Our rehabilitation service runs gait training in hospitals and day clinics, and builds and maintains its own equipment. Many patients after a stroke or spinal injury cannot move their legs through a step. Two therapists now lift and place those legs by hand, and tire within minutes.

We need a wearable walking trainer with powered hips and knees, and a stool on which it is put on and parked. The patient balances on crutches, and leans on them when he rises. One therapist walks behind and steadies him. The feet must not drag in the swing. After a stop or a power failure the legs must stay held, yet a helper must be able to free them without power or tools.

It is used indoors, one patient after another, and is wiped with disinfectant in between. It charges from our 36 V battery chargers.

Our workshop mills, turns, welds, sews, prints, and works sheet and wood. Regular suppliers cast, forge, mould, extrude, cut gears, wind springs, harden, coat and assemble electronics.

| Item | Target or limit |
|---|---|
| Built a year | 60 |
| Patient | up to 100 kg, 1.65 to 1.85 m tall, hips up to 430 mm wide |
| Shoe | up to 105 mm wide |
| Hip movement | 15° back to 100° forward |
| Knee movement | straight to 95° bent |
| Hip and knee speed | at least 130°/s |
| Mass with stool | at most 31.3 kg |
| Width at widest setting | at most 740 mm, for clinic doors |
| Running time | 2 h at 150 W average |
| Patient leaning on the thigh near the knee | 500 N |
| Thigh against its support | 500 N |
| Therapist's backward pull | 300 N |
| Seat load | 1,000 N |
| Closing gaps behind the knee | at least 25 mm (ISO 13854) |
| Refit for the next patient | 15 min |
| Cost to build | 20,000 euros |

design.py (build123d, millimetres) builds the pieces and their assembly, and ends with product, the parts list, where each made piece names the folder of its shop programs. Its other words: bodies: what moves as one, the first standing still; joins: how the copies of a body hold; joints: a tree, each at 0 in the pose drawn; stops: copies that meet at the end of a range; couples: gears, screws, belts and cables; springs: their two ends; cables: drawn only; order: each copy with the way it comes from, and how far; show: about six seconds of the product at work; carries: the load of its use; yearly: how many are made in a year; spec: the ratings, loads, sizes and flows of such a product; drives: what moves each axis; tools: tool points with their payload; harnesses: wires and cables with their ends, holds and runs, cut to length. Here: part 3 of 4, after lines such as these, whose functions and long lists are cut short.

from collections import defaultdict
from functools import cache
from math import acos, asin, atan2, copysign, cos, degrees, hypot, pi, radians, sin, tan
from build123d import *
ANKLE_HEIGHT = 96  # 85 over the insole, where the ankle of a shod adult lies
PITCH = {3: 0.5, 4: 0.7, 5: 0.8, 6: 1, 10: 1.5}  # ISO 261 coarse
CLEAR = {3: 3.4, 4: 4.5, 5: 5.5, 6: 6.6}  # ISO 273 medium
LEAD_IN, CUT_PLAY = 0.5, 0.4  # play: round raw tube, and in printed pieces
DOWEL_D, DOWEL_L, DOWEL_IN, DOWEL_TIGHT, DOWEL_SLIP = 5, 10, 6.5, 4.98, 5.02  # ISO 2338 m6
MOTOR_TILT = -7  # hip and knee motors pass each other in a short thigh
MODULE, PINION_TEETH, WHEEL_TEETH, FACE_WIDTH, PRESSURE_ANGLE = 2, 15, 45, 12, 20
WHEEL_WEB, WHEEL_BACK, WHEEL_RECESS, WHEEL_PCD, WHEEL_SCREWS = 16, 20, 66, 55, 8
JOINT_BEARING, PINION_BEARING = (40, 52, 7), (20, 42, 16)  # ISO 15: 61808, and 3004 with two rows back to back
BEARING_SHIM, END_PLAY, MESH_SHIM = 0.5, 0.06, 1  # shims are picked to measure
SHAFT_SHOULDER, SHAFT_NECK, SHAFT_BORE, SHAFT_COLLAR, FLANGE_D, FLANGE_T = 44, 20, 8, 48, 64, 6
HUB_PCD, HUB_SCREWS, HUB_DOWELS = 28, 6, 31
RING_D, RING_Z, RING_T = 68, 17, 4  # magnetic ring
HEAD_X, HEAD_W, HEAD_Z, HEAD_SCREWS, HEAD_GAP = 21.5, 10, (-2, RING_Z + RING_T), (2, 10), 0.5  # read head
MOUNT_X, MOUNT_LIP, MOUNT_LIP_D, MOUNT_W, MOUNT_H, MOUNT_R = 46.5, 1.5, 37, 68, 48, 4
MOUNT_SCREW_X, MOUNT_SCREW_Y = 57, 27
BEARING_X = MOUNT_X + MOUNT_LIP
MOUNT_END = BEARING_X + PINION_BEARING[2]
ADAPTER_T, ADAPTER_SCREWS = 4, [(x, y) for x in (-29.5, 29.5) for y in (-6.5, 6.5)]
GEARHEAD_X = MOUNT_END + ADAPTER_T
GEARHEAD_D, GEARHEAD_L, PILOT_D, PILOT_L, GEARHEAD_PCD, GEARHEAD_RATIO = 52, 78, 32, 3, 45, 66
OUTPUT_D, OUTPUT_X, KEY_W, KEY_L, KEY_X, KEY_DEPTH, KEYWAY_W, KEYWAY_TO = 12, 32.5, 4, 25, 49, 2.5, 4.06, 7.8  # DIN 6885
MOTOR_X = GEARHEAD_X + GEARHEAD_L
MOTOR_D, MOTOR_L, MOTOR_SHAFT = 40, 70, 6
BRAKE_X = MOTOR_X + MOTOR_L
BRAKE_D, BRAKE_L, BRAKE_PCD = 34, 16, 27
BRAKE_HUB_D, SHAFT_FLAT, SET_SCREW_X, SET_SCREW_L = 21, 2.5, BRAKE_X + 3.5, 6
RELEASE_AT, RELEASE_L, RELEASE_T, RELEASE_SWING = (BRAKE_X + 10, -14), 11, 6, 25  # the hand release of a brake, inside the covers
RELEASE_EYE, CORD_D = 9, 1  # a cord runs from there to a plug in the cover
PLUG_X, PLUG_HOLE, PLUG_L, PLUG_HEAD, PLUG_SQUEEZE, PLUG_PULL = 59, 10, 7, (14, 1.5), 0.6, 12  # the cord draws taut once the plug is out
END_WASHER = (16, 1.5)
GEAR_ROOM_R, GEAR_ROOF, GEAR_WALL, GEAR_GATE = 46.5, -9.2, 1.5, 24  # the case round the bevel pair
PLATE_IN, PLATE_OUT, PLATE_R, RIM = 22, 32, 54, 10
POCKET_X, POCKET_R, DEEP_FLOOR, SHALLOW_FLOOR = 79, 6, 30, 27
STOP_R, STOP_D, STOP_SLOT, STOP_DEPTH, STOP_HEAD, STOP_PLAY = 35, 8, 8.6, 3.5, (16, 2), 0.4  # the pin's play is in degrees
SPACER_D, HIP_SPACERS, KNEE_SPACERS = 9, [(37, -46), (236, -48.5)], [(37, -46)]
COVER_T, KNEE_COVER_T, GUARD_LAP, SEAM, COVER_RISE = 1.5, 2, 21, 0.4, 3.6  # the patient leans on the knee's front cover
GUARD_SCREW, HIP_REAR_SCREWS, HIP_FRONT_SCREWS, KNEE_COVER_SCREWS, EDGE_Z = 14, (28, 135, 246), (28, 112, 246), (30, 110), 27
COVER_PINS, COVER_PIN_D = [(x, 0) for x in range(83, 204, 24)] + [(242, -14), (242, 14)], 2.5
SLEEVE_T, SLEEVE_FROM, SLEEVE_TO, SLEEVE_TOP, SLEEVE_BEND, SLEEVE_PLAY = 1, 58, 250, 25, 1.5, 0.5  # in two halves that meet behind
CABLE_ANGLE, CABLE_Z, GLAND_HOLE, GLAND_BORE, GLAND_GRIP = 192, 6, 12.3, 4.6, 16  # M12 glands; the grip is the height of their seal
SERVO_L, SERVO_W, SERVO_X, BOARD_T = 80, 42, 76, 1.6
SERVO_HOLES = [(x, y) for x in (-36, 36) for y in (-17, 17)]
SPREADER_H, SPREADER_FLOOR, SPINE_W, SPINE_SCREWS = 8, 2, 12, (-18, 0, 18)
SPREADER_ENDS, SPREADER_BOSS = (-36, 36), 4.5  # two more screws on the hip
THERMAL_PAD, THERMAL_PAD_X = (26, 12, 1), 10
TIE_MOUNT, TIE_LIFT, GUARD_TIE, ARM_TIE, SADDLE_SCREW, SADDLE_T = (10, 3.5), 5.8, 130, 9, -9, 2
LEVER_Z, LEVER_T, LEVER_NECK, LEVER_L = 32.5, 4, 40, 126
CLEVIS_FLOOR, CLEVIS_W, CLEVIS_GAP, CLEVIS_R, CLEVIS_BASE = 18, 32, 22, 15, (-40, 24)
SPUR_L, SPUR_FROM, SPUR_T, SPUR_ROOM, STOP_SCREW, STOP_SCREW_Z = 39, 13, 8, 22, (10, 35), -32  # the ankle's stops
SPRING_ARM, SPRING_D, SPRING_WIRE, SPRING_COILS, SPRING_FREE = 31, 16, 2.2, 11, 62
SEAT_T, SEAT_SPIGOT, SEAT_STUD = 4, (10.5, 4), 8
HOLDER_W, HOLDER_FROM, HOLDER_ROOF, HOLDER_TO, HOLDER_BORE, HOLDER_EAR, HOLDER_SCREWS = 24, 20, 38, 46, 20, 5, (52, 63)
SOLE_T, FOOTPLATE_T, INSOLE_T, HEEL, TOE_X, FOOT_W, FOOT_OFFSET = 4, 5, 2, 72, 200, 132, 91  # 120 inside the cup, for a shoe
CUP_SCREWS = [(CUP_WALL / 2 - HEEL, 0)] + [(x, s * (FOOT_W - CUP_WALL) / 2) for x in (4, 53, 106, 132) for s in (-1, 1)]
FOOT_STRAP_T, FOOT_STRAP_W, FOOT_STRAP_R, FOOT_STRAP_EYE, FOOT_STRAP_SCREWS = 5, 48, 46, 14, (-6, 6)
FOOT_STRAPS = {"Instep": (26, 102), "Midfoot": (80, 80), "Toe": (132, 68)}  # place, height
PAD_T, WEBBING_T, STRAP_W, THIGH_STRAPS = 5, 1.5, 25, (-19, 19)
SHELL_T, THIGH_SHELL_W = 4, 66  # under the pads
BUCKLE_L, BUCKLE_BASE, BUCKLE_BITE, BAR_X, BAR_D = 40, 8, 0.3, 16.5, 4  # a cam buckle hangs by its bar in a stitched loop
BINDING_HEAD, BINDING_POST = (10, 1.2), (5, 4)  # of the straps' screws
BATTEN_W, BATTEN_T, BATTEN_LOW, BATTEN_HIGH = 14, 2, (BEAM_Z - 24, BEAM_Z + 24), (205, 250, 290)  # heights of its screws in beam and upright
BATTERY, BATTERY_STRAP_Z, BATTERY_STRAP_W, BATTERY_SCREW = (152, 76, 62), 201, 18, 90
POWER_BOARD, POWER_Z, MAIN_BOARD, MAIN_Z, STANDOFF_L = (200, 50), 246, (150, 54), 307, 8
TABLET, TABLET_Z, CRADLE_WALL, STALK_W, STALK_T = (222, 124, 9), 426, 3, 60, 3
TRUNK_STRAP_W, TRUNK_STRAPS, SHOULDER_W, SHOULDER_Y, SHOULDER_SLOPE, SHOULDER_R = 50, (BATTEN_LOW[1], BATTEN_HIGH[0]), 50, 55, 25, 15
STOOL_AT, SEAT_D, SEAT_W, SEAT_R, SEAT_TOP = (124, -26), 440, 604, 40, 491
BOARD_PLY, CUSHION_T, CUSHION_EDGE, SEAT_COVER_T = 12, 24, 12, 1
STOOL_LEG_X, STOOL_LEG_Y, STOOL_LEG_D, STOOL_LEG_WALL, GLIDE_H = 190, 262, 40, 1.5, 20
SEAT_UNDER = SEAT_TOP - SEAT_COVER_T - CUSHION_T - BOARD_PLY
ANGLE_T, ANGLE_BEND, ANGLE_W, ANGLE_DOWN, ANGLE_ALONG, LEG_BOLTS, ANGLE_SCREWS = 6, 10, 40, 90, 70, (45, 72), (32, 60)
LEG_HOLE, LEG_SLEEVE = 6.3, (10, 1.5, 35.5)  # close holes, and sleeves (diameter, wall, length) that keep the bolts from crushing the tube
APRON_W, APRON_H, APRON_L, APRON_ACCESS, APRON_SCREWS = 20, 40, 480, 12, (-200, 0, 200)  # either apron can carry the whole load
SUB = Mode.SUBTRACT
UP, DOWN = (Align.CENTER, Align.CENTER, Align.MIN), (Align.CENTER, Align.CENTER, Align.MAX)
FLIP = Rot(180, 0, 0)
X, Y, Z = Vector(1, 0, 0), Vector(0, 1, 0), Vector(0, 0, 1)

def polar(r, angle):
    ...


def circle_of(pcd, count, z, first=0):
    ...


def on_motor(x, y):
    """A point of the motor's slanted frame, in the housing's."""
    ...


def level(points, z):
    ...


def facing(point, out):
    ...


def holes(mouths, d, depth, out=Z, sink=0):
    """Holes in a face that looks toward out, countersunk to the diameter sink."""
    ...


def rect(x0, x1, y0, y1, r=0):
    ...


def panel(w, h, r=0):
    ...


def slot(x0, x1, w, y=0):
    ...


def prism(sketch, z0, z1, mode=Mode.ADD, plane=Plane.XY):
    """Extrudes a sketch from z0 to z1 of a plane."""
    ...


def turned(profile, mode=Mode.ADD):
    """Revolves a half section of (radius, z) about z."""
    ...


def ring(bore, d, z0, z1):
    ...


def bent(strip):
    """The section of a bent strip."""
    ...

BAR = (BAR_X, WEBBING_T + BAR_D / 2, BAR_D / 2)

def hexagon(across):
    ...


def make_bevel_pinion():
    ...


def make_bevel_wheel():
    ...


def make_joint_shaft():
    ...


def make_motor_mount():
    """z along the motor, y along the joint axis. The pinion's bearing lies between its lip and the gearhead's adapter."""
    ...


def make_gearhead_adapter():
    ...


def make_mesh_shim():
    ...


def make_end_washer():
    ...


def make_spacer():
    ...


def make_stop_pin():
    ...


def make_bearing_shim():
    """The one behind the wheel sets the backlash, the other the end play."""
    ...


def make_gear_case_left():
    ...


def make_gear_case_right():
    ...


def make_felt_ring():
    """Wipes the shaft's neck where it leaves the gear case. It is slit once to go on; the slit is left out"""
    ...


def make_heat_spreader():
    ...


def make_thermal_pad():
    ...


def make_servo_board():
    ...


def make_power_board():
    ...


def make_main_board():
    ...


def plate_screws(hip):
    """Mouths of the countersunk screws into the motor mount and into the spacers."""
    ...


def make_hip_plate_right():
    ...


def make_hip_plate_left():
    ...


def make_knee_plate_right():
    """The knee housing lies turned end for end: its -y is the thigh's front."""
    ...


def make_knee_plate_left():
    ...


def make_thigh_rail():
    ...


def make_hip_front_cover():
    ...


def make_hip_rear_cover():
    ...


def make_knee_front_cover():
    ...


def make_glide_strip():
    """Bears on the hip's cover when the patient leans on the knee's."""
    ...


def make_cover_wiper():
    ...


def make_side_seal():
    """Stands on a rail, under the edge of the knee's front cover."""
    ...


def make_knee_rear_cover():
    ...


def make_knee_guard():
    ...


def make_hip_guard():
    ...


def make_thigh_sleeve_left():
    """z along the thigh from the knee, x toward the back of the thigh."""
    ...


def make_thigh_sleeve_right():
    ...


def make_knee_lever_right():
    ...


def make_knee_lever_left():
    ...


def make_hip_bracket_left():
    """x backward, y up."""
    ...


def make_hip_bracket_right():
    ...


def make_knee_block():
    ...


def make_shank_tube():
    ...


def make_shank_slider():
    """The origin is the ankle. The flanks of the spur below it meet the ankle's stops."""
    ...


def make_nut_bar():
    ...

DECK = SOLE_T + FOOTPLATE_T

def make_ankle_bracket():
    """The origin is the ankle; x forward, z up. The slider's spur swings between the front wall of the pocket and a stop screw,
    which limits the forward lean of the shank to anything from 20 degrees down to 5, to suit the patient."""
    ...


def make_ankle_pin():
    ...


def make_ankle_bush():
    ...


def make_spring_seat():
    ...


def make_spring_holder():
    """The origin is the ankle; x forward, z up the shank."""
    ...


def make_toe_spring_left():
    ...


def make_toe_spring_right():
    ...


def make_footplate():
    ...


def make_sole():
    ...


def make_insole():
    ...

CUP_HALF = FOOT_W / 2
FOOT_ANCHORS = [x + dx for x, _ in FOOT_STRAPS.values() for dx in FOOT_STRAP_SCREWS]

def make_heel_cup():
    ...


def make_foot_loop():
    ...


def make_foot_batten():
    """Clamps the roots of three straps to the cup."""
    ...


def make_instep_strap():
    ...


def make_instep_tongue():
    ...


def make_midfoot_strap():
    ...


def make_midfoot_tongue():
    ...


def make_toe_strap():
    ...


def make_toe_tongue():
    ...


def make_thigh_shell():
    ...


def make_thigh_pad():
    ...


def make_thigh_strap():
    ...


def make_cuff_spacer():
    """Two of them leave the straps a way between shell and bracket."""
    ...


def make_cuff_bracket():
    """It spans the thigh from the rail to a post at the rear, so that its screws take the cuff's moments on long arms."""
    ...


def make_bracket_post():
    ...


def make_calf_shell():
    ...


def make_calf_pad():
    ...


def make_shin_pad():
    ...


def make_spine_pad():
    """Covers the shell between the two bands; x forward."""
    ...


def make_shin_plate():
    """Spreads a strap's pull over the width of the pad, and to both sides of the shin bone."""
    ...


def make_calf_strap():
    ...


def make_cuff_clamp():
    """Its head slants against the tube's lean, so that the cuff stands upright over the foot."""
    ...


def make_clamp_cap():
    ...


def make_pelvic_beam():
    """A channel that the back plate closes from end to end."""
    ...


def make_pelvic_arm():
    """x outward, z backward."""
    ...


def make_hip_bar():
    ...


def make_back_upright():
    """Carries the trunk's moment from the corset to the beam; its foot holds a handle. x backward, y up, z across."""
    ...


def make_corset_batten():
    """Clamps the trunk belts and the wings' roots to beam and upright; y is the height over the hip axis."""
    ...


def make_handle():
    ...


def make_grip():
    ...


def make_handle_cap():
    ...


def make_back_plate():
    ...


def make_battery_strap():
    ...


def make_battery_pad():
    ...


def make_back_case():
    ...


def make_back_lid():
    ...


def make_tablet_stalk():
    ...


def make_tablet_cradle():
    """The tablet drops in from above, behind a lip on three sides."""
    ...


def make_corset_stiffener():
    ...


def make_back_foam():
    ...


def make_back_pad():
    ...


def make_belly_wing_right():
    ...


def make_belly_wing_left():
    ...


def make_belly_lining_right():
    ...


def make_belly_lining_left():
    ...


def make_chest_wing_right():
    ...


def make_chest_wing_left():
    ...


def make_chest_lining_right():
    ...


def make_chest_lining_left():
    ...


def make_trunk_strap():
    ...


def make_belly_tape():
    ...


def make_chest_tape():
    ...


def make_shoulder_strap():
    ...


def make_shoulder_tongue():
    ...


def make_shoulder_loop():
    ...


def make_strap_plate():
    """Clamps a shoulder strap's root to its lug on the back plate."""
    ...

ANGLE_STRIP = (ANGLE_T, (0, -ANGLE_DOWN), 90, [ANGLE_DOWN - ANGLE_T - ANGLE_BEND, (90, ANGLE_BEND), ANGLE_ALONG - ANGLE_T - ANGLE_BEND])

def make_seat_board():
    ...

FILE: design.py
def seat_body(grow, z0):
    with BuildPart() as seat:
        prism(panel(SEAT_D + 2 * grow, SEAT_W + 2 * grow, SEAT_R + grow), z0, BOARD_PLY + CUSHION_T + grow)
        fillet(seat.edges().group_by(Axis.Z)[-1], CUSHION_EDGE + grow)
    return seat.part


@cache
def make_seat_cushion():
    return seat_body(0, BOARD_PLY)


@cache
def make_seat_cover():
    outside, inside = seat_body(SEAT_COVER_T, 0), seat_body(0, 0)
    with BuildPart() as cover:
        add(outside)
        add(inside, mode=SUB)
    return cover.part


@cache
def make_stool_leg():
    with BuildPart() as leg:
        turned(ring(STOOL_LEG_D - 2 * STOOL_LEG_WALL, STOOL_LEG_D, GLIDE_H - SEAT_UNDER, 0))
        holes([(STOOL_LEG_D / 2, 0, -z) for z in LEG_BOLTS], LEG_HOLE, STOOL_LEG_D, X)
    return leg.part


@cache
def make_leg_sleeve():
    d, wall, length = LEG_SLEEVE
    with BuildPart() as sleeve:
        turned(ring(d - 2 * wall, d, -length / 2, length / 2))
    return sleeve.part


@cache
def make_leg_angle():
    with BuildPart() as angle:
        prism(bent(ANGLE_STRIP), -ANGLE_W / 2, ANGLE_W / 2)
        holes([(0, -z, 0) for z in LEG_BOLTS], LEG_HOLE, ANGLE_T, X)
        holes([(-x, 0, 0) for x in ANGLE_SCREWS], CLEAR[6], ANGLE_T, Y)
    return angle.part


@cache
def make_stool_apron():
    with BuildPart() as apron:
        with BuildSketch(Plane.XZ):
            RectangleRounded(APRON_W, APRON_H, STOOL_LEG_WALL)
            Rectangle(APRON_W - 2 * STOOL_LEG_WALL, APRON_H - 2 * STOOL_LEG_WALL, mode=SUB)
        extrude(amount=APRON_L / 2, both=True)
        holes([(0, y, APRON_H / 2) for y in APRON_SCREWS], CLEAR[6], APRON_H)
        holes([(0, y, -APRON_H / 2) for y in APRON_SCREWS], APRON_ACCESS, STOOL_LEG_WALL, -Z)
    return apron.part


# ======== Bought parts, to their catalogue sizes

SCREW_HEADS = {"Button": ("ISO7380", {3: (5.7, 1.65, 2), 4: (7.6, 2.2, 2.5), 5: (9.5, 2.75, 3), 6: (10.5, 3.3, 4)}),  # diameter, height, key
               "Cap": ("ISO4762", {4: (7, 4, 3), 6: (10, 6, 5)}),
               "Sunk": ("ISO10642", {4: (8.96, 2.48, 2.5), 5: (11.2, 3.1, 3)})}


@cache
def make_screw(kind, d, length):
    across, high, key = SCREW_HEADS[kind][1][d]
    r, top = across / 2, 0 if kind == "Sunk" else high
    shank = [(0, top), (0, -length), (0.4 * d, -length), (d / 2, 0.1 * d - length)]
    with BuildPart() as screw:
        with BuildSketch(Plane.XZ):
            with BuildLine():
                if kind == "Button":
                    Polyline((0.62 * key, top), *shank, (d / 2, 0), (r, 0), (r, 0.15 * high))
                    RadiusArc((r, 0.15 * high), (0.62 * key, top), -1.1 * r)
                elif kind == "Cap":
                    Polyline(*shank, (d / 2, 0), (r, 0), (r, 0.9 * high), (0.9 * r, high), close=True)
                else:
                    Polyline(*shank, (d / 2, -high), (r, 0), close=True)
            make_face()
        revolve(axis=Axis.Z)
        prism(hexagon(key), top - 0.55 * high, top, SUB)
    return screw.part


@cache
def make_round(*steps):
    """A plain round part of steps (bore, diameter, from, to)."""
    with BuildPart() as piece:
        for step in steps:
            turned(ring(*step))
    return piece.part


@cache
def make_nut(d, across, high, collar=0):
    with BuildPart() as nut:
        prism(hexagon(across), 0, high - collar)
        Cylinder(0.46 * across, high, align=UP)
        holes([(0, 0, high)], d, high)
    return nut.part


@cache
def make_bearing_ring(size, outer):
    """The inner ring goes with the balls, which run in the outer ring's groove."""
    bore, d, width = size
    split, balls = bore + 0.32 * (d - bore), bore + 0.6 * (d - bore)
    if not outer:
        return make_round((bore, split, 0, width), (bore, balls, 0.25 * width, 0.75 * width))
    with BuildPart() as piece:
        turned(ring(split + 0.1, d, 0.3, width - 0.3))
        turned(ring(d - split + bore, d, 0, width))
        turned(ring(0, balls + 0.1, 0.25 * width - 0.02, 0.75 * width + 0.02), SUB)
    return piece.part


@cache
def make_gland():
    """Tightened on its cable."""
    with BuildPart() as gland:
        turned([(0, -8), (6, -8), (6, 5.5), (7.5, 5.5), (7.5, 18), (6, 22), (0, 22)])
        prism(hexagon(15), 0, 3.5)
        prism(hexagon(15), 7, 16)
        holes([(0, 0, 22)], GLAND_BORE, 30)
        holes([(0, 0, -8)], 8, 16, -Z)
    return gland.part


@cache
def make_gearhead():
    with BuildPart() as case:
        turned(ring(OUTPUT_D + 0.04, GEARHEAD_D, GEARHEAD_X, MOTOR_X))
        turned(ring(OUTPUT_D + 0.04, PILOT_D - 0.04, GEARHEAD_X - PILOT_L, GEARHEAD_X))
        turned(ring(0, GEARHEAD_D - 8, GEARHEAD_X + 20, MOTOR_X), SUB)
        holes(circle_of(GEARHEAD_PCD, 4, GEARHEAD_X, 45), 5, 10, -Z)
    return case.part


@cache
def make_gearhead_output():
    """The keyed shaft with its planet stages."""
    with BuildPart() as output:
        turned(ring(0, OUTPUT_D - 0.02, OUTPUT_X, GEARHEAD_X + 20.1))
        turned(ring(0, GEARHEAD_D - 9, GEARHEAD_X + 20.1, MOTOR_X - 1))
        holes([(0, 0, MOTOR_X - 1)], 10.2, 14)
        holes([(0, 0, OUTPUT_X)], 4, 10, -Z)
        prism(slot(KEY_X - KEY_L / 2, KEY_X + KEY_L / 2, KEY_W - 0.02), -OUTPUT_D, KEY_DEPTH - OUTPUT_D / 2, SUB, Plane.ZY)
    return output.part


@cache
def make_key():
    with BuildPart() as key:
        prism(slot(KEY_X - KEY_L / 2, KEY_X + KEY_L / 2, KEY_W), KEY_DEPTH - OUTPUT_D / 2 - KEY_W, KEY_DEPTH - OUTPUT_D / 2, plane=Plane.ZY)
    return key.part


@cache
def make_motor_stator():
    with BuildPart() as stator:
        turned(ring(MOTOR_SHAFT + 0.06, MOTOR_D, MOTOR_X, BRAKE_X))
        turned(ring(0, 22, MOTOR_X + 6, BRAKE_X - 12), SUB)
        holes(circle_of(BRAKE_PCD, 3, BRAKE_X), 3, 6)
    return stator.part


@cache
def make_motor_rotor():
    blank = make_round((0, 10, MOTOR_X - 14, MOTOR_X - 2), (0, MOTOR_SHAFT, MOTOR_X - 2, BRAKE_X + 6), (0, 21, MOTOR_X + 6.1, BRAKE_X - 12.1))
    with BuildPart() as rotor:
        add(blank)
        prism(rect(SHAFT_FLAT, MOTOR_SHAFT, -MOTOR_SHAFT, MOTOR_SHAFT), BRAKE_X + 1, BRAKE_X + 6, SUB)
    return rotor.part


@cache
def make_brake_hub():
    with BuildPart() as piece:
        turned(ring(MOTOR_SHAFT + 0.02, BRAKE_HUB_D, BRAKE_X + 1, BRAKE_X + 5.9))
        holes([(BRAKE_HUB_D / 2, 0, SET_SCREW_X)], 3, BRAKE_HUB_D / 2, X)
    return piece.part


@cache
def make_set_screw(d, length):
    with BuildPart() as screw:
        Cylinder(d / 2, length, align=DOWN)
        prism(hexagon(d / 2), -0.6 * d, 0, SUB)
    return screw.part


@cache
def make_brake_body():
    with BuildPart() as brake:
        turned(ring(8, BRAKE_D, BRAKE_X, BRAKE_X + BRAKE_L))
        turned(ring(0, 22, BRAKE_X, BRAKE_X + 6), SUB)
        holes(circle_of(BRAKE_PCD, 3, BRAKE_X + BRAKE_L), CLEAR[3], BRAKE_L)
        (along, across), room = RELEASE_AT, RELEASE_T / 2 + 0.05
        prism(rect(-BRAKE_D, across + room, -room, room), along - room, BRAKE_X + BRAKE_L, SUB)
        prism(rect(-BRAKE_D, across, -room, room), along - room - 1.5, along, SUB)
    return brake.part


@cache
def make_brake_release():
    """Its cam lifts the armature for as long as the cord is pulled. It stops short of centre, so the brake's springs push it back."""
    with BuildPart() as release:
        with BuildSketch():
            Circle(RELEASE_T / 2)
            with Locations((0, -RELEASE_L / 2)):
                SlotOverall(RELEASE_L, 4, rotation=90)
        extrude(amount=RELEASE_T / 2, both=True)
    return release.part


@cache
def make_release_plug():
    (across, high), neck = PLUG_HEAD, PLUG_HOLE / 2 + PLUG_SQUEEZE
    with BuildPart() as plug:
        turned([(0, -PLUG_L), (PLUG_HOLE / 2 - 1, -PLUG_L), (neck + 0.3, -3), (neck, -2), (neck, 0), (across / 2, 0), (across / 2 - 1, high), (0, high)])
        prism(slot(-across / 2 - 5, 0, 6), 0.5, high)  # pull tab
    return plug.part


@cache
def make_read_head():
    with BuildPart() as head:
        prism(rect(HEAD_X, MOUNT_X, MOUNT_SCREW_Y - HEAD_W / 2, MOUNT_SCREW_Y + HEAD_W / 2), *HEAD_Z)
        turned(ring(0, RING_D + 2 * HEAD_GAP, RING_Z - 2, HEAD_Z[1]), SUB)
        holes([(HEAD_X, MOUNT_SCREW_Y, z) for z in HEAD_SCREWS], CLEAR[3], MOUNT_X - HEAD_X, -X)
    return head.part


LEVER_STUD = 16


@cache
def make_clamp_lever():
    """A cam lever, shut: the origin is under its thrust washer."""
    with BuildPart() as lever:
        turned(ring(0, 6, -LEVER_STUD, 0))
        turned(ring(0, 16, 0, 3))
        with BuildSketch(Plane.XZ):
            with Locations((0, 9)):
                Circle(7)
            Polygon((0, 10), (30, 8), (62, 6), (63, 9), (32, 13), (0, 16), align=None)
        extrude(amount=7, both=True)
    return lever.part


@cache
def make_buckle(webbing):
    """Shut; the tongue comes in from -x, and leaves over the bar."""
    nip = BUCKLE_BASE + WEBBING_T - BUCKLE_BITE
    with BuildPart() as buckle:
        prism(panel(BUCKLE_L, webbing + 8, 4), 0, BUCKLE_BASE + 6)
        prism(panel(BUCKLE_L, webbing + 2), BUCKLE_BASE, BUCKLE_BASE + 6, SUB)
        prism(rect(BAR_X - BAR_D / 2 - 2 * WEBBING_T, BUCKLE_L, -webbing / 2 - 1, webbing / 2 + 1), 0, BUCKLE_BASE, SUB)
        with BuildSketch(Plane.XZ):
            Polygon((-14, nip + 2), (-10, nip), (-4, nip), (20, nip + 4), (20, nip + 6), (-10, nip + 7), align=None)
            with Locations(BAR[:2]):
                Circle(BAR_D / 2)
        extrude(amount=webbing / 2 + 1, both=True)
    return buckle.part


@cache
def make_binding_screw(length):
    with BuildPart() as screw:
        turned(ring(0, 4, -length, 0))
        turned(ring(0, BINDING_HEAD[0], 0, BINDING_HEAD[1]))
        prism(hexagon(2), -0.8, BINDING_HEAD[1], SUB)
    return screw.part


@cache
def make_dowel():
    with BuildPart() as dowel:
        Cylinder(DOWEL_D / 2, DOWEL_L, align=UP)
        chamfer(dowel.edges().filter_by(GeomType.CIRCLE), LEAD_IN)
    return dowel.part


@cache
def make_cover_pin(length=3):
    with BuildPart() as pin:
        turned(ring(0, 4.6, 0, 1.7))
        fillet(pin.edges().group_by(Axis.Z)[-1], 1.5)
        turned(ring(0, COVER_PIN_D, -length, 0))
    return pin.part


@cache
def make_glide_button():
    pin = make_cover_pin(SLEEVE_T)
    with BuildPart() as button:
        add(pin)
        turned([(0, -SLEEVE_T), (COVER_PIN_D / 2 + 0.3, -SLEEVE_T), (COVER_PIN_D / 2 - 0.1, -SLEEVE_T - 0.4), (0, -SLEEVE_T - 0.4)])
    return button.part


@cache
def make_tie_mount():
    side, high = TIE_MOUNT
    with BuildPart() as mount:
        prism(panel(side, side, 1), 0, 1)
        prism(panel(side - 2, 4), 1, high)
        prism(panel(3.6, 4), 1, high - 1, SUB)
    return mount.part


@cache
def make_tie_saddle():
    side, bridge = TIE_MOUNT[0], make_tie_mount()
    with BuildPart() as saddle:
        add(bridge)
        prism(rect(-side / 2, side / 2, SADDLE_SCREW - side / 2, SADDLE_SCREW + side / 2, 1), 0, SADDLE_T)
        holes([(0, SADDLE_SCREW, SADDLE_T)], CLEAR[4], SADDLE_T)
    return saddle.part


@cache
def make_battery():
    with BuildPart() as battery:
        Box(*BATTERY, align=UP)
        fillet(battery.edges(), 4)
    return battery.part


@cache
def make_tablet():
    w, h, t = TABLET
    with BuildPart() as tablet:
        prism(panel(w, h, 8), 0, t)
        prism(panel(w - 24, h - 18, 1), t - 0.3, t, SUB)
    return tablet.part


@cache
def make_rocker_switch():
    with BuildPart() as switch:
        prism(panel(7.8, 4.8), -17, -11)
        prism(panel(19, 12.7), -11, 0)
        prism(panel(21, 15), 0, 2)
        with BuildSketch(Plane.XZ):
            Polygon((-8.3, 2), (8.3, 2), (8.3, 5), (-8.3, 3), align=None)
        extrude(amount=5, both=True)
    return switch.part


# ======== Pieces

PIECES, SHAPES = {}, {}
BLACK, CLOTH, BRIGHT = "#26272b anodised", "#1c1d20 fabric", "stainless steel"
STRONG, PLAIN, SHEET = "aluminium 7075-T6", "aluminium 6061-T6", "aluminium 5052-H32"


def made(material, finish, *makers, **more):
    for maker in makers:
        folder = maker.__name__.removeprefix("make_")
        name = folder.replace("_", " ").capitalize()
        PIECES[name], SHAPES[name] = {"folder": folder, "material": material, "finish": finish, **more}, maker


def bought(name, sold_as, maker, finish=None, **more):
    PIECES[name], SHAPES[name] = {"bought": sold_as, **({"finish": finish} if finish else {}), **more}, maker


def thread(d, start, end, male=False):
    return {"male": male, "d": d, "pitch": PITCH.get(d, 1), "from": list(start), "to": list(end)}


def tapped(mouths, d, depth):
    return [thread(d, (x, y, z), (x, y, z + depth)) for x, y, z in mouths]


made(STRONG, BLACK, make_hip_plate_left, make_hip_plate_right, make_knee_plate_left, make_knee_plate_right, make_thigh_rail, make_knee_lever_left, make_knee_lever_right,
     make_hip_bracket_left, make_hip_bracket_right, make_knee_block, make_shank_slider, make_hip_bar, make_footplate, make_cuff_bracket, make_thigh_shell, make_calf_shell, make_knee_front_cover,
     make_clamp_cap, make_pelvic_arm)
made(STRONG, BLACK, make_ankle_bracket, threads=tapped([(-SPRING_ARM, 0, -CLEVIS_FLOOR)], 6, -9))
made(PLAIN, BLACK, make_spring_holder, threads=tapped([(-SPRING_ARM, 0, HOLDER_ROOF)], 6, HOLDER_TO - HOLDER_ROOF))
made(STRONG, "aluminium", make_joint_shaft, make_tablet_stalk)
made(PLAIN, "aluminium", make_motor_mount, make_gearhead_adapter, make_spacer, make_heat_spreader)

made(PLAIN, BLACK, make_shank_tube, make_cuff_clamp, make_pelvic_beam, make_back_upright, make_handle_cap, make_back_plate, make_corset_batten,
     make_foot_batten, make_strap_plate, make_cuff_spacer, make_bracket_post)
made(SHEET, BLACK, make_hip_front_cover, make_hip_rear_cover, make_knee_rear_cover, make_hip_guard, make_knee_guard, make_thigh_sleeve_left, make_thigh_sleeve_right, make_battery_strap)
made("case-hardening steel 16MnCr5", "steel", make_bevel_pinion, make_bevel_wheel)
made("stainless steel 303", BRIGHT, make_stop_pin, make_ankle_pin, make_mesh_shim)
made("stainless steel 303", BRIGHT, make_spring_seat, threads=[thread(6, (0, 0, -2), (0, 0, -SEAT_STUD), True)])
made("stainless steel 304", BRIGHT, make_end_washer, make_bearing_shim)
made("mild steel S235", "zinc steel", make_nut_bar, make_leg_sleeve)
made("phosphor bronze", "bronze", make_ankle_bush)
made("spring steel", "steel", make_toe_spring_left, make_toe_spring_right)  # one spring, under two names for its two fitted lengths
made("PA12", "#1f2023 plastic", make_back_case, make_back_lid, make_heel_cup, make_gear_case_left, make_gear_case_right)
made("PA12", "#4a5052 plastic", make_tablet_cradle)
made("aluminium 6061-T4", BLACK, make_handle)
made("ABS", "black plastic", make_corset_stiffener, make_shin_plate, make_glide_strip)
made("felt", "grey felt", make_felt_ring)
made("rubber NBR", "black rubber", make_sole)
made("rubber EPDM", "black rubber", make_grip)
made("silicone", "grey rubber", make_thermal_pad)
made("fabric", CLOTH, make_thigh_pad, make_calf_pad, make_shin_pad, make_spine_pad, make_back_pad, make_belly_wing_left, make_belly_wing_right, make_chest_wing_left, make_chest_wing_right,
     make_insole)  # nylon spacer knit; all cloth is drawn without seam allowances and bindings
made("fabric", "#2b2e36 fabric", make_instep_strap, make_midfoot_strap, make_toe_strap, make_shoulder_strap)
made("fabric", "#101113 fabric", make_thigh_strap, make_calf_strap, make_trunk_strap, make_foot_loop, make_shoulder_loop, make_belly_tape, make_chest_tape, make_shoulder_tongue,
     make_instep_tongue, make_midfoot_tongue, make_toe_tongue)  # webbing
made("FR4", "green plastic", make_servo_board, make_power_board, make_main_board)
made("plywood", "birch", make_seat_board)
made("foam", "grey foam", make_seat_cushion, make_back_foam, make_battery_pad)
made("foam", "#2b2e36 foam", make_belly_lining_left, make_belly_lining_right, make_chest_lining_left, make_chest_lining_right, make_cover_wiper, make_side_seal)  # closed-cell
made("leather", "#6f7a85 leather", make_seat_cover)  # leathercloth that can be disinfected
made("mild steel S235", "#17181a paint", make_stool_leg, make_stool_apron)
made("structural steel S355", "#55595e paint", make_leg_angle)

GEARMOTOR = "planetary gearbox 52 mm 66:1 with brushless motor 40 mm 36 V 150 W, Hall sensors and encoder"
BRAKE = "spring-applied motor brake 0.5 N m 36 V 5 W with spring-return hand release"
bought("Gearhead", GEARMOTOR, make_gearhead, "steel", grams=400, threads=tapped(circle_of(GEARHEAD_PCD, 4, GEARHEAD_X, 45), 5, 10))
bought("Gearhead output", GEARMOTOR, make_gearhead_output, "steel", grams=370, threads=tapped([(0, 0, OUTPUT_X)], 4, 10))
bought("Motor stator", GEARMOTOR, make_motor_stator, "black paint", grams=310, threads=tapped(circle_of(BRAKE_PCD, 3, BRAKE_X), 3, -6))
bought("Motor rotor", GEARMOTOR, make_motor_rotor, "steel", grams=110)
bought("Brake body", BRAKE, make_brake_body, "zinc steel", grams=80)
bought("Brake hub", BRAKE, make_brake_hub, "steel", grams=10, threads=[thread(3, (MOTOR_SHAFT / 2, 0, SET_SCREW_X), (BRAKE_HUB_D / 2, 0, SET_SCREW_X))])
bought("Brake release", BRAKE, make_brake_release, "blackened steel", grams=3)
bought("Release plug", "rubber sealing plug for a 10 mm hole, with pull tab and eye", make_release_plug, "black rubber", material="rubber EPDM", grams=1)
bought("Cover pin", "round-head grooved pin ISO 8746 2.5x3", make_cover_pin, BRIGHT, material="stainless steel 303", grams=0.25)
bought("Glide button", "snap-in nylon glide button for a 2.5 mm hole in 1 mm sheet", make_glide_button, "light grey plastic", material="PA6", grams=0.05)
bought("Set screw", "ISO4026 M3x6", lambda: make_set_screw(3, SET_SCREW_L))
bought("Ankle stop screw", "ISO4026 M10x35", lambda: make_set_screw(*STOP_SCREW), "blackened steel")
bought("Ankle stop nut", "ISO4035 M10", lambda: make_nut(10, 16, 5), "blackened steel")
bought("Joint bearing inner", "ball bearing 61808-2RS", lambda: make_bearing_ring(JOINT_BEARING, False), "steel", grams=14)
bought("Joint bearing outer", "ball bearing 61808-2RS", lambda: make_bearing_ring(JOINT_BEARING, True), "steel", grams=20)
bought("Pinion bearing inner", "double-row angular contact ball bearing 3004-2RS", lambda: make_bearing_ring(PINION_BEARING, False), "steel", grams=30)
bought("Pinion bearing outer", "double-row angular contact ball bearing 3004-2RS", lambda: make_bearing_ring(PINION_BEARING, True), "steel", grams=60)
bought("Key", "parallel key DIN 6885 A 4x4x25", make_key, "steel", grams=3)
bought("Dowel", "ISO2338 5x10", make_dowel)
bought("Encoder ring", "absolute magnetic encoder ring 44 x 68", lambda: make_round((SHAFT_SHOULDER, RING_D, RING_Z, RING_Z + RING_T)), "dark grey plastic", grams=22)
bought("Read head", "absolute encoder read head 3.3 V SSI, with lead", make_read_head, "black plastic", grams=8)
bought("Clamp lever", "cam lever 63 mm with M6x16 stud", make_clamp_lever, "black paint", material="steel", grams=32, threads=[thread(6, (0, 0, 0), (0, 0, -LEVER_STUD), True)])
bought("Buckle", "cam buckle (strap clip) for 25 mm webbing, 1.5 kN", lambda: make_buckle(STRAP_W), "#303236 plastic", material="PA6", grams=14)
bought("Trunk buckle", "cam buckle (strap clip) for 50 mm webbing, 2.5 kN", lambda: make_buckle(TRUNK_STRAP_W), "#303236 plastic", material="PA6", grams=26)
bought("Binding post", "flat-head binding post M4, 5x4", lambda: make_round((4, BINDING_POST[0], -BINDING_POST[1], 0), (4, BINDING_HEAD[0], 0, BINDING_HEAD[1])), "blackened steel", grams=1,
       threads=tapped([(0, 0, -BINDING_POST[1])], 4, BINDING_POST[1] + BINDING_HEAD[1]))
bought("Tie mount", "self-adhesive cable tie mount 10 x 10", make_tie_mount, "black plastic", material="PA6", grams=0.3)
bought("Tie saddle", "screw-on cable tie mount for M4", make_tie_saddle, "black plastic", material="PA6", grams=0.6)
bought("Cable gland", "GLAND M12", make_gland, "black plastic")
bought("Gland nut", "lock nut M12x1.5 for cable glands", lambda: make_nut(12, 15, 4), "black plastic", material="PA6", grams=0.5, threads=[{**thread(12, (0, 0, 0), (0, 0, 4)), "pitch": 1.5}])
bought("Battery", "lithium-ion battery pack 36 V 10 Ah (10S2P) with protection board, 20 A fuse and thermistor", make_battery, "blue plastic", grams=1550)
bought("Stop button", "latching emergency stop button 22 mm, 2 NC, 48 V 3 A", lambda: make_round((0, 20, -30, -12), (0, 22, -12, 12), (0, 29, 0, 5), (0, 32, 12, 20)), "red plastic", grams=35,
       threads=[thread(22, (0, 0, 0), (0, 0, -12), True)])
bought("Stop button nut", "panel nut M22x1", lambda: make_nut(22, 27, 4), "black plastic", grams=2, threads=tapped([(0, 0, 0)], 22, 4))
bought("Power switch", "SWITCH rocker", make_rocker_switch)
bought("Charge socket", "JACK 5.5x2.1", lambda: make_round((0, 6.5, -13, -8), (5.7, 8, -8, 0), (5.7, 10, 0, 2)))
bought("Socket nut", "ISO4035 M8x1", lambda: make_nut(8, 13, 4))
bought("Handle button", "momentary push button 7 mm, 30 V 0.5 A, with leads", lambda: make_round((0, 9.5, -16, -4), (0, 7, -4, 3), (0, 5, 3, 8)), "grey plastic", grams=4,
       threads=[thread(7, (0, 0, 3), (0, 0, -4), True)])
bought("Button nut", "panel nut M7", lambda: make_nut(7, 10, 2), "chrome", grams=1, threads=tapped([(0, 0, 0)], 7, 2))
bought("Tablet", "tablet computer 9 inch, with its own battery and radio", make_tablet, "black plastic", grams=380)
bought("Insert", "INSERT M4x6", lambda: make_round((4, 5, -6, 0)))
bought("Standoff", "STANDOFF M3x8", lambda: make_round((3, 4.2, 0, STANDOFF_L)))
bought("Clinch nut", "CLINCH M4", lambda: make_round((4, 5.4, -0.9, 0), (4, 7.9, 0, 2)))
bought("Washer", "ISO7089 M6", lambda: make_round((6.4, 12, 0, 1.6)))
bought("Lock nut", "ISO7040 M6", lambda: make_nut(6, 10, 7, 1.8))
bought("Tee nut", "drive-in tee nut M6x9", lambda: make_round((6, 7.5, -9, 0), (6, 19, 0, 1.2)), "zinc steel", grams=4, threads=tapped([(0, 0, -9)], 6, 10.2))
bought("Levelling foot", "rubber levelling foot 46 mm with ribbed plug for 40 x 1.5 tube", lambda: make_round((0, 46, 0, 9), (0, 24, 9, 16), (0, STOOL_LEG_D, 16, GLIDE_H), (30, STOOL_LEG_D - 2 * STOOL_LEG_WALL + 0.6, GLIDE_H, 40)),
       "black rubber", material="rubber", grams=35)


# ======== Places, bodies and the order of assembly

PLACES, BODIES = defaultdict(list), defaultdict(list)
JOINS, JOINTS, STOPS, COUPLES, DRIVES, SPRINGS, CORDS, ORDER, HARNESSES = ([] for _ in range(9))


def point(frame, *p):
    return [round(v, 4) for v in (frame * Pos(*p)).position]


def way(frame, direction):
    return [round(v, 6) for v in (frame * Pos(Vector(direction))).position - frame.position]


def frame_of(origin, x, z):
    return Plane(origin, x, z).location


def copy(piece, place, body):
    PLACES[piece].append(place)
    BODIES[body].append(f"{piece}-{len(PLACES[piece])}")
    return BODIES[body][-1]


def joint(name, kind, on, moves, frame, axis, **more):
    JOINTS.append({"name": name, "type": kind, "on": on, "moves": moves, "at": point(frame, 0, 0, 0), "axis": way(frame, axis), **more})


def setting(name, on, moves, frame, axis, travel, slotted, first_stop, last_stop, clamp):
    """A length that is set by hand, with the cuffs open: a slot that runs on two locks. The lever holds it during fitting, and the screw is then tightened with a key."""
    joint(name, "slide", on, moves, frame, axis, range=list(travel), holds_by=clamp)
    STOPS.extend({"joint": name, "at": at, "between": [slotted, stop]} for at, stop in zip(travel, (first_stop, last_stop)))


class Group:
    """A sub-assembly that is built aside, step by step."""

    def __init__(self, name, body):
        self.name, self.body, self.steps = name, body, []

    def step(self, copies, frame=None, side=Z, travel=30, **more):
        self.steps.append({"put": copies, **({"from": way(frame, side), "travel": travel} if self.steps and not more else more)})

    def put(self, piece, place, side=Z, travel=30, body=None, join=None, **more):
        """Fits a piece that comes from one of its own sides."""
        name = copy(piece, place, body or self.body)
        self.step([name], place, side, travel, **more)
        if join:
            JOINS.append([name, *join])
        return name

    def many(self, piece, frame, mouths, out=Z, travel=15, body=None, join=None):
        names = [copy(piece, frame * facing(mouth, out), body or self.body) for mouth in mouths]
        self.step(names, frame, out, travel)
        JOINS.extend([name, *join] for name in names if join)
        return names

    def screws(self, kind, d, length, frame, mouths, out=Z, body=None, travel=0, grade=""):
        # Screws in metal, save the size settings' lock screws, go in with medium threadlocker, which the joins leave out
        size = f"M{d}x{length} {grade}".strip()
        piece = f"{kind} screw {size}"
        bought(piece, f"{SCREW_HEADS[kind][0]} {size}", lambda: make_screw(kind, d, length), "zinc steel" if grade else BRIGHT)
        return self.many(piece, frame, mouths, out, travel or length + 2, body)

    def bind(self, length, frame, mouths, out):
        piece = f"Binding screw M4x{length}"
        bought(piece, f"flat-head binding screw M4x{length}", lambda: make_binding_screw(length), "blackened steel", grams=1.5, threads=[thread(4, (0, 0, 0), (0, 0, -length), True)])
        self.many(piece, frame, mouths, out)

    def take(self, group, frame=None, side=Z, travel=60, **more):
        ORDER.append({"group": group.name, "steps": group.steps})
        self.step(["@" + group.name], frame, side, travel, **more)

    def tongue(self, piece, place, strap, cloth=None):
        """Threads a tongue through a strap's buckle; its root is sewn to the cloth."""
        name = self.put(piece, place, join=(strap.buckle, "clamp"), in_place="threaded")
        JOINS.extend([[name, cloth, "sew"]] * bool(cloth))
        return name

    def bearing(self, piece, place, side, shaft, housing):
        """Presses a bearing onto its shaft by the inner ring."""
        outer, inner = copy(piece + " outer", place, housing), copy(piece + " inner", place, self.body)
        self.step([outer, inner], place, side, 20)
        JOINS.append([inner, shaft, "press"])


def build_gearmotor(name, housing, unit, phase):
    """Mount, pinion, gearhead, motor and brake. The pinion's bearing alone locates it: it floats on the gearhead's keyed shaft."""
    along = unit * Rot(0, 0, MOTOR_TILT) * Plane.YZ.location
    pinion_body, rotor_body, release_body, spun = name + " pinion", name + " rotor", name + " release", along * Rot(0, 0, phase)
    g, p, m, keyed = Group(name + " gearmotor", housing), Group(pinion_body, pinion_body), Group(name + " motor", housing), spun * Rot(0, 0, 180)
    g.pinion = p.put("Bevel pinion", spun)
    p.put("Mesh shim", spun, Z, 20)
    p.bearing("Pinion bearing", along * Pos(0, 0, BEARING_X), Z, g.pinion, housing)
    m.put("Gearhead adapter", along)
    g.case, output, g.stator, g.rotor = copy("Gearhead", along, housing), copy("Gearhead output", keyed, pinion_body), copy("Motor stator", along, housing), copy("Motor rotor", along, rotor_body)
    m.step([g.case, output, g.stator, g.rotor], along, Z, 40)
    m.screws("Sunk", 5, 12, along, circle_of(GEARHEAD_PCD, 4, MOUNT_END, 45), -Z)
    m.put("Key", keyed, X, 10, pinion_body, join=(output, "press"))
    g.mount = g.put("Motor mount", along)
    g.take(p, along, Z, 35)
    g.take(m, along, Z, 35)
    g.screws("Cap", 4, 12, along, level(ADAPTER_SCREWS, GEARHEAD_X))
    g.put("End washer", spun * Pos(0, 0, OUTPUT_X - END_WASHER[1]), -Z, 10, pinion_body)
    g.screws("Button", 4, 10, spun, [(0, 0, OUTPUT_X - END_WASHER[1])], -Z, pinion_body)
    g.put("Brake hub", along, Z, 15, rotor_body)
    g.many("Set screw", along, [(SHAFT_FLAT + SET_SCREW_L, 0, SET_SCREW_X)], X, body=rotor_body)
    pivot = unit * Pos(*on_motor(*RELEASE_AT), 0)
    g.brake, release = copy("Brake body", along, housing), copy("Brake release", pivot, release_body)
    g.step([g.brake, release], along, Z, 15)
    g.screws("Button", 3, 20, along, circle_of(BRAKE_PCD, 3, BRAKE_X + BRAKE_L))
    joint(release_body, "hinge", housing, release_body, pivot, Z, range=[-RELEASE_SWING, 0])
    g.cord = [release_body, point(pivot, -2, -RELEASE_EYE, 0), way(unit, -X)]
    joint(pinion_body, "hinge", housing, pinion_body, along * Pos(0, 0, KEY_X), Z)
    joint(rotor_body, "hinge", housing, rotor_body, along * Pos(0, 0, MOTOR_X + MOTOR_L / 2), Z)
    g.planets = {"follows": rotor_body, "drive": pinion_body, "ratio": GEARHEAD_RATIO, "between": [g.rotor, output], "unit": True}
    return g


def edge_screws(g, unit, xs, y):
    """The screws that hold a cover to the edges of the side plates."""
    return g.screws("Button", 3, 6, unit, [(x, y, s * EDGE_Z) for x in xs for s in (-1, 1)], Y if y > 0 else -Y)


def plate_screws_in(g, unit, hip, side, body=None):
    for d, length, mouths in zip((5, 4), (16, 16), plate_screws(hip)):
        g.screws("Sunk", d, length, unit, [(x, y, side * z) for x, y, z in mouths], side * Z, body)


LOOP_HOLDS = {True: (236, -38, -DEEP_FLOOR), False: (112, 14, -DEEP_FLOOR)}  # tie mounts of the slack loop, in hip and knee housing


def build_drive(name, hip, unit, shaft_angle, shaft_body):
    """One joint drive, laid into its left plate and still open."""
    housing, kind = name + " housing", "Hip" if hip else "Knee"
    axle, motor = unit * Rot(0, 0, shaft_angle), unit * Rot(0, 0, MOTOR_TILT)
    g = Group(name + " drive", housing)
    g.joint, g.unit, g.hip, g.shaft_body = name, unit, hip, shaft_body
    g.plates = {-1: g.put(kind + " plate left", unit)}
    g.put("Bearing shim", unit * Pos(0, 0, -PLATE_IN - JOINT_BEARING[2] - BEARING_SHIM))
    g.tie = g.put("Tie mount", unit * Pos(LOOP_HOLDS[hip]), join=(g.plates[-1], "glue"))

    s = Group(name + " shaft", shaft_body)
    g.shaft = s.put("Joint shaft", axle)
    wheel = s.put("Bevel wheel", axle * FLIP)
    s.screws("Sunk", 4, 10, axle * FLIP, circle_of(WHEEL_PCD, WHEEL_SCREWS, WHEEL_BACK))
    s.put("Encoder ring", axle, join=(g.shaft, "glue"))
    for side in (-1, 1):
        s.many("Dowel", axle, circle_of(HUB_DOWELS, 2, side * (LEVER_Z - DOWEL_IN), 90), side * Z, join=(g.shaft, "press"))
        s.bearing("Joint bearing", unit * facing((0, 0, side * PLATE_IN), side * Z), Z, g.shaft, housing)
    g.take(s, unit, Z, 30)

    ratio = WHEEL_TEETH / PINION_TEETH
    g.motor = m = build_gearmotor(name, housing, unit, 270 + 180 / PINION_TEETH + ratio * (shaft_angle - MOTOR_TILT))
    g.take(m, path=[way(motor, 2.2 * Z), way(motor, 16 * X), way(motor, 60 * Z)])
    halves = [g.put("Gear case " + hand, motor, s * Y, 60, join=(g.plates[-1], "glue")) for hand, s in SIDES.items()]  # packed with grease, and bedded in sealant all round
    JOINS.extend([[*halves, "glue"], *([half, m.mount, "glue"] for half in halves)])
    g.put("Felt ring", motor * Pos(0, 0, GEAR_ROOF + GEAR_WALL), join=(halves[0], "glue"), in_place="opened")
    g.head = g.put("Read head", motor, Y, 30)
    g.screws("Button", 3, 30, motor, [(HEAD_X, MOUNT_SCREW_Y, z) for z in HEAD_SCREWS], -X)
    g.many("Spacer", unit, level(HIP_SPACERS if hip else KNEE_SPACERS, 0), travel=60)
    plate_screws_in(g, unit, hip, -1)

    g.servo = c = Group(name + " servo", housing)
    c.put("Hip front cover" if hip else "Knee rear cover", unit * Pos(0, PLATE_R, 0) * Rot(-90, 0, 0))
    inside = unit * Pos(SERVO_X, PLATE_R, 0) * Rot(90, 0, 0)
    c.put("Heat spreader", inside)
    c.screws("Button", 3, 6, unit, [(SERVO_X + x, PLATE_R + COVER_T, 0) for x in SPINE_SCREWS + SPREADER_ENDS * hip], Y)
    c.put("Thermal pad", inside * Pos(THERMAL_PAD_X, 0, SPREADER_H - THERMAL_PAD[2]), join=(c.steps[1]["put"][0], "glue"))
    g.board = c.put("Servo board", inside * Pos(0, 0, SPREADER_H))
    c.screws("Button", 3, 6, inside, level(SERVO_HOLES, SPREADER_H + BOARD_T))

    COUPLES.extend([{"follows": name + " pinion", "drive": name, "ratio": -ratio, "between": [m.pinion, wheel]}, m.planets])
    # 0.28 N m (0.7 at peak) and 4950 rpm at the motor, through 198:1 at 72%. In rising, the patient's arms on the crutches share the lift.
    DRIVES.append({"joint": name, "by": [m.stator, m.rotor], "rated": 40, "peak": 100, "speed": 150, "brake": True})
    return g


def close_drive(g, drive):
    """The second shim, the right plate, the plain cover and the guard; last the cover with the servo board, which is changed with the joint left whole."""
    unit, hip, kind = drive.unit, drive.hip, "Hip" if drive.hip else "Knee"
    g.body = drive.body
    g.put("Bearing shim", unit * Pos(0, 0, PLATE_IN + JOINT_BEARING[2]))
    drive.plates[1] = g.put(kind + " plate right", unit)
    plate_screws_in(g, unit, hip, 1)
    xs, edge, t = (HIP_REAR_SCREWS, PLATE_R, COVER_T) if hip else (KNEE_COVER_SCREWS, PLATE_R + COVER_RISE, KNEE_COVER_T)
    c, flat = Group(drive.name + " cover", drive.body), unit * Pos(0, -edge, 0) * Rot(90, 0, 0)
    cover = c.put("Hip rear cover" if hip else "Knee front cover", flat)
    pull, seat = drive.joint + " release pull", flat * Pos(PLUG_X, 0, t)
    plug = c.put("Release plug", seat, travel=10, body=pull)
    joint(pull, "slide", drive.body, pull, seat, Z, range=[0, PLUG_PULL], comes_out=True, holds_by=[plug, cover], **({"after": {"rise": 50}} if hip else {}))
    COUPLES.append({"follows": drive.joint + " release", "drive": pull, "ratio": -RELEASE_SWING / PLUG_PULL, "cable": True})
    CORDS.append({"d": CORD_D, "finish": "red plastic", "through": [drive.motor.cord, *([body, point(seat, x, 0, 1.5 - PLUG_L), way(seat, -X)] for body, x in ((drive.body, PLUG_HOLE), (pull, PLUG_HOLE / 2 - 0.5)))]})
    if not hip:
        for piece in ("Glide strip", "Cover wiper"):
            c.put(piece, flat, -Z, join=(cover, "glue"))
        c.many("Cover pin", flat, level(COVER_PINS, t), join=(cover, "press"))
    g.take(c, flat, Z, 30)
    edge_screws(g, unit, xs, -edge - t)
    if hip:
        c = Group(drive.name + " guard", drive.body)
        guard = c.put("Hip guard", unit)
        drive.gland_at = unit * frame_of((*polar(PLATE_R + COVER_T, CABLE_ANGLE), CABLE_Z), Z, polar(1, CABLE_ANGLE))
        drive.gland = c.put("Cable gland", drive.gland_at, travel=10)
        c.put("Gland nut", drive.gland_at * Pos(0, 0, -COVER_T - 0.52) * FLIP, travel=10)
        drive.guard_tie = c.put("Tie mount", unit * facing((*polar(PLATE_R - 0.24, GUARD_TIE), CABLE_Z), polar(-1, GUARD_TIE)), join=(guard, "glue"))
        g.take(c, unit, -X, 80)
    else:
        g.put("Knee guard", unit, -X, 80)
    for side in (-1, 1):
        edge_screws(g, unit, [GUARD_SCREW], side * (PLATE_R + COVER_T))
    g.take(drive.servo, unit, Y, 40)
    edge_screws(g, unit, HIP_FRONT_SCREWS if hip else xs, PLATE_R + COVER_T)


def fit_levers(g, piece, frame, stop_angle, drive):
    """The two cheeks of a fork, each on one end of the joint shaft. Each gets its stop pin beforehand, on a hollow anvil."""
    for hand, s in SIDES.items():
        side = round(s * way(frame, Z)[1])
        face = side * (LEVER_Z + LEVER_T)
        cheek = Group(f"{drive.joint} {hand} cheek", drive.shaft_body)
        lever = cheek.put(f"{piece} {hand}", frame * Pos(0, 0, side * (LEVER_Z + LEVER_T / 2)))
        pin, = cheek.many("Stop pin", frame, [(*polar(STOP_R, stop_angle), face)], side * Z, join=(lever, "press"))
        g.take(cheek, frame, side * Z, 15)
        g.screws("Button", 6, 12, frame, circle_of(HUB_PCD, HUB_SCREWS, face), side * Z, drive.shaft_body)
    hinge = next(j for j in JOINTS if j["name"] == drive.joint)
    STOPS.extend({"joint": drive.joint, "at": at, "between": [pin, drive.plates[1]]} for at in hinge["range"])


def buckled(piece, place, seat, body, sewn_loop):
    """A strap with its buckle, which is sewn into a loop of webbing. The seat's y points out of the strap."""
    g = Group(f"{piece.lower()} {len(PLACES[piece]) + 1}", body)
    g.buckle = g.put("Buckle", seat * Rot(-90, 0, 0))
    webbing = g.put(sewn_loop, seat, join=(g.buckle, "sew"), in_place="threaded")
    g.put(piece, place, join=(webbing, "sew"), in_place="threaded")
    return g


def dress_cuff(g, cuff, frame, shell, strap, straps, pads, buckle_at, plate=None):
    """A binding screw keeps each strap in its place on the shell. The pads carry no pull."""
    b = cuff[1]
    g.many("Binding post", frame, [(0, -b, z) for z in straps], Y)
    for piece, z in pads.items():
        pad = g.put(piece, frame * Pos(0, 0, z), join=(shell, "glue"), in_place="wound")  # on self-adhesive hook-and-loop tape
        if plate:
            g.put(plate, frame * Pos(0, 0, straps[z > 0]), Y, join=(pad, "glue"))
    for z in straps:
        seat = frame * Pos(0, 0, z) * buckle_at
        buckle = g.put("Buckle", seat * Rot(-90, 0, 0), -X if plate else Z, 60)
        g.put(strap, seat, join=(buckle, "clamp"), in_place="threaded")  # the buckle is sewn into its loop beforehand
    g.bind(5, frame, [(0, -b - SHELL_T - WEBBING_T, z) for z in straps], -Y)


def build_foot(side, s, ankle):
    floor, turn = ankle * Pos(0, s * FOOT_OFFSET, -ANKLE_HEIGHT), FLIP if s > 0 else Location()
    g = Group(side + " foot", side + " foot")
    g.sole = point(floor, 0, 0, DECK)
    g.plate = g.put("Footplate", floor * Pos(0, 0, DECK - FOOTPLATE_T / 2) * turn)
    cup = g.put("Heel cup", floor * Pos(0, 0, DECK))
    bought("Tapping screw", "TAPPING 2.9x16", lambda: make_round((0, 2.9, -16, 0), (0, 5.5, 0, 1.6), (2, 4.4, 1.6, 2.4)))
    g.many("Tapping screw", floor, level(CUP_SCREWS, SOLE_T), -Z)
    g.put("Sole", floor * Pos(0, 0, SOLE_T / 2) * turn, s * Z, join=(g.plate, "glue"))
    g.put("Insole", floor * Pos(0, 0, DECK), Z, 60, join=(g.plate, "glue"))
    eye = DECK + FOOT_STRAP_EYE + 1
    for t in (-1, 1):
        g.many("Insert", floor, [(x, t * CUP_HALF, eye) for x in FOOT_ANCHORS], t * Y, 8, join=(cup, "press"))
    for name, (x, height) in FOOT_STRAPS.items():
        place = floor * frame_of((x, 0, DECK + 1), -s * Y, -s * X)
        strap = buckled(name + " strap", place, place * Pos(0, height + FOOT_STRAP_T, 0), g.body, "Foot loop")
        g.take(strap, floor, Z, 60)
        g.tongue(name + " tongue", place, strap)
    for t, cloth, length in ((-s, FOOT_STRAP_T, 12), (s, WEBBING_T, 8)):
        g.put("Foot batten", floor * frame_of((0, t * (CUP_HALF + cloth + BATTEN_T / 2), eye), X, t * Y))
        g.bind(length, floor, [(x, t * (CUP_HALF + cloth + BATTEN_T), eye) for x in FOOT_ANCHORS], t * Y)
    return g
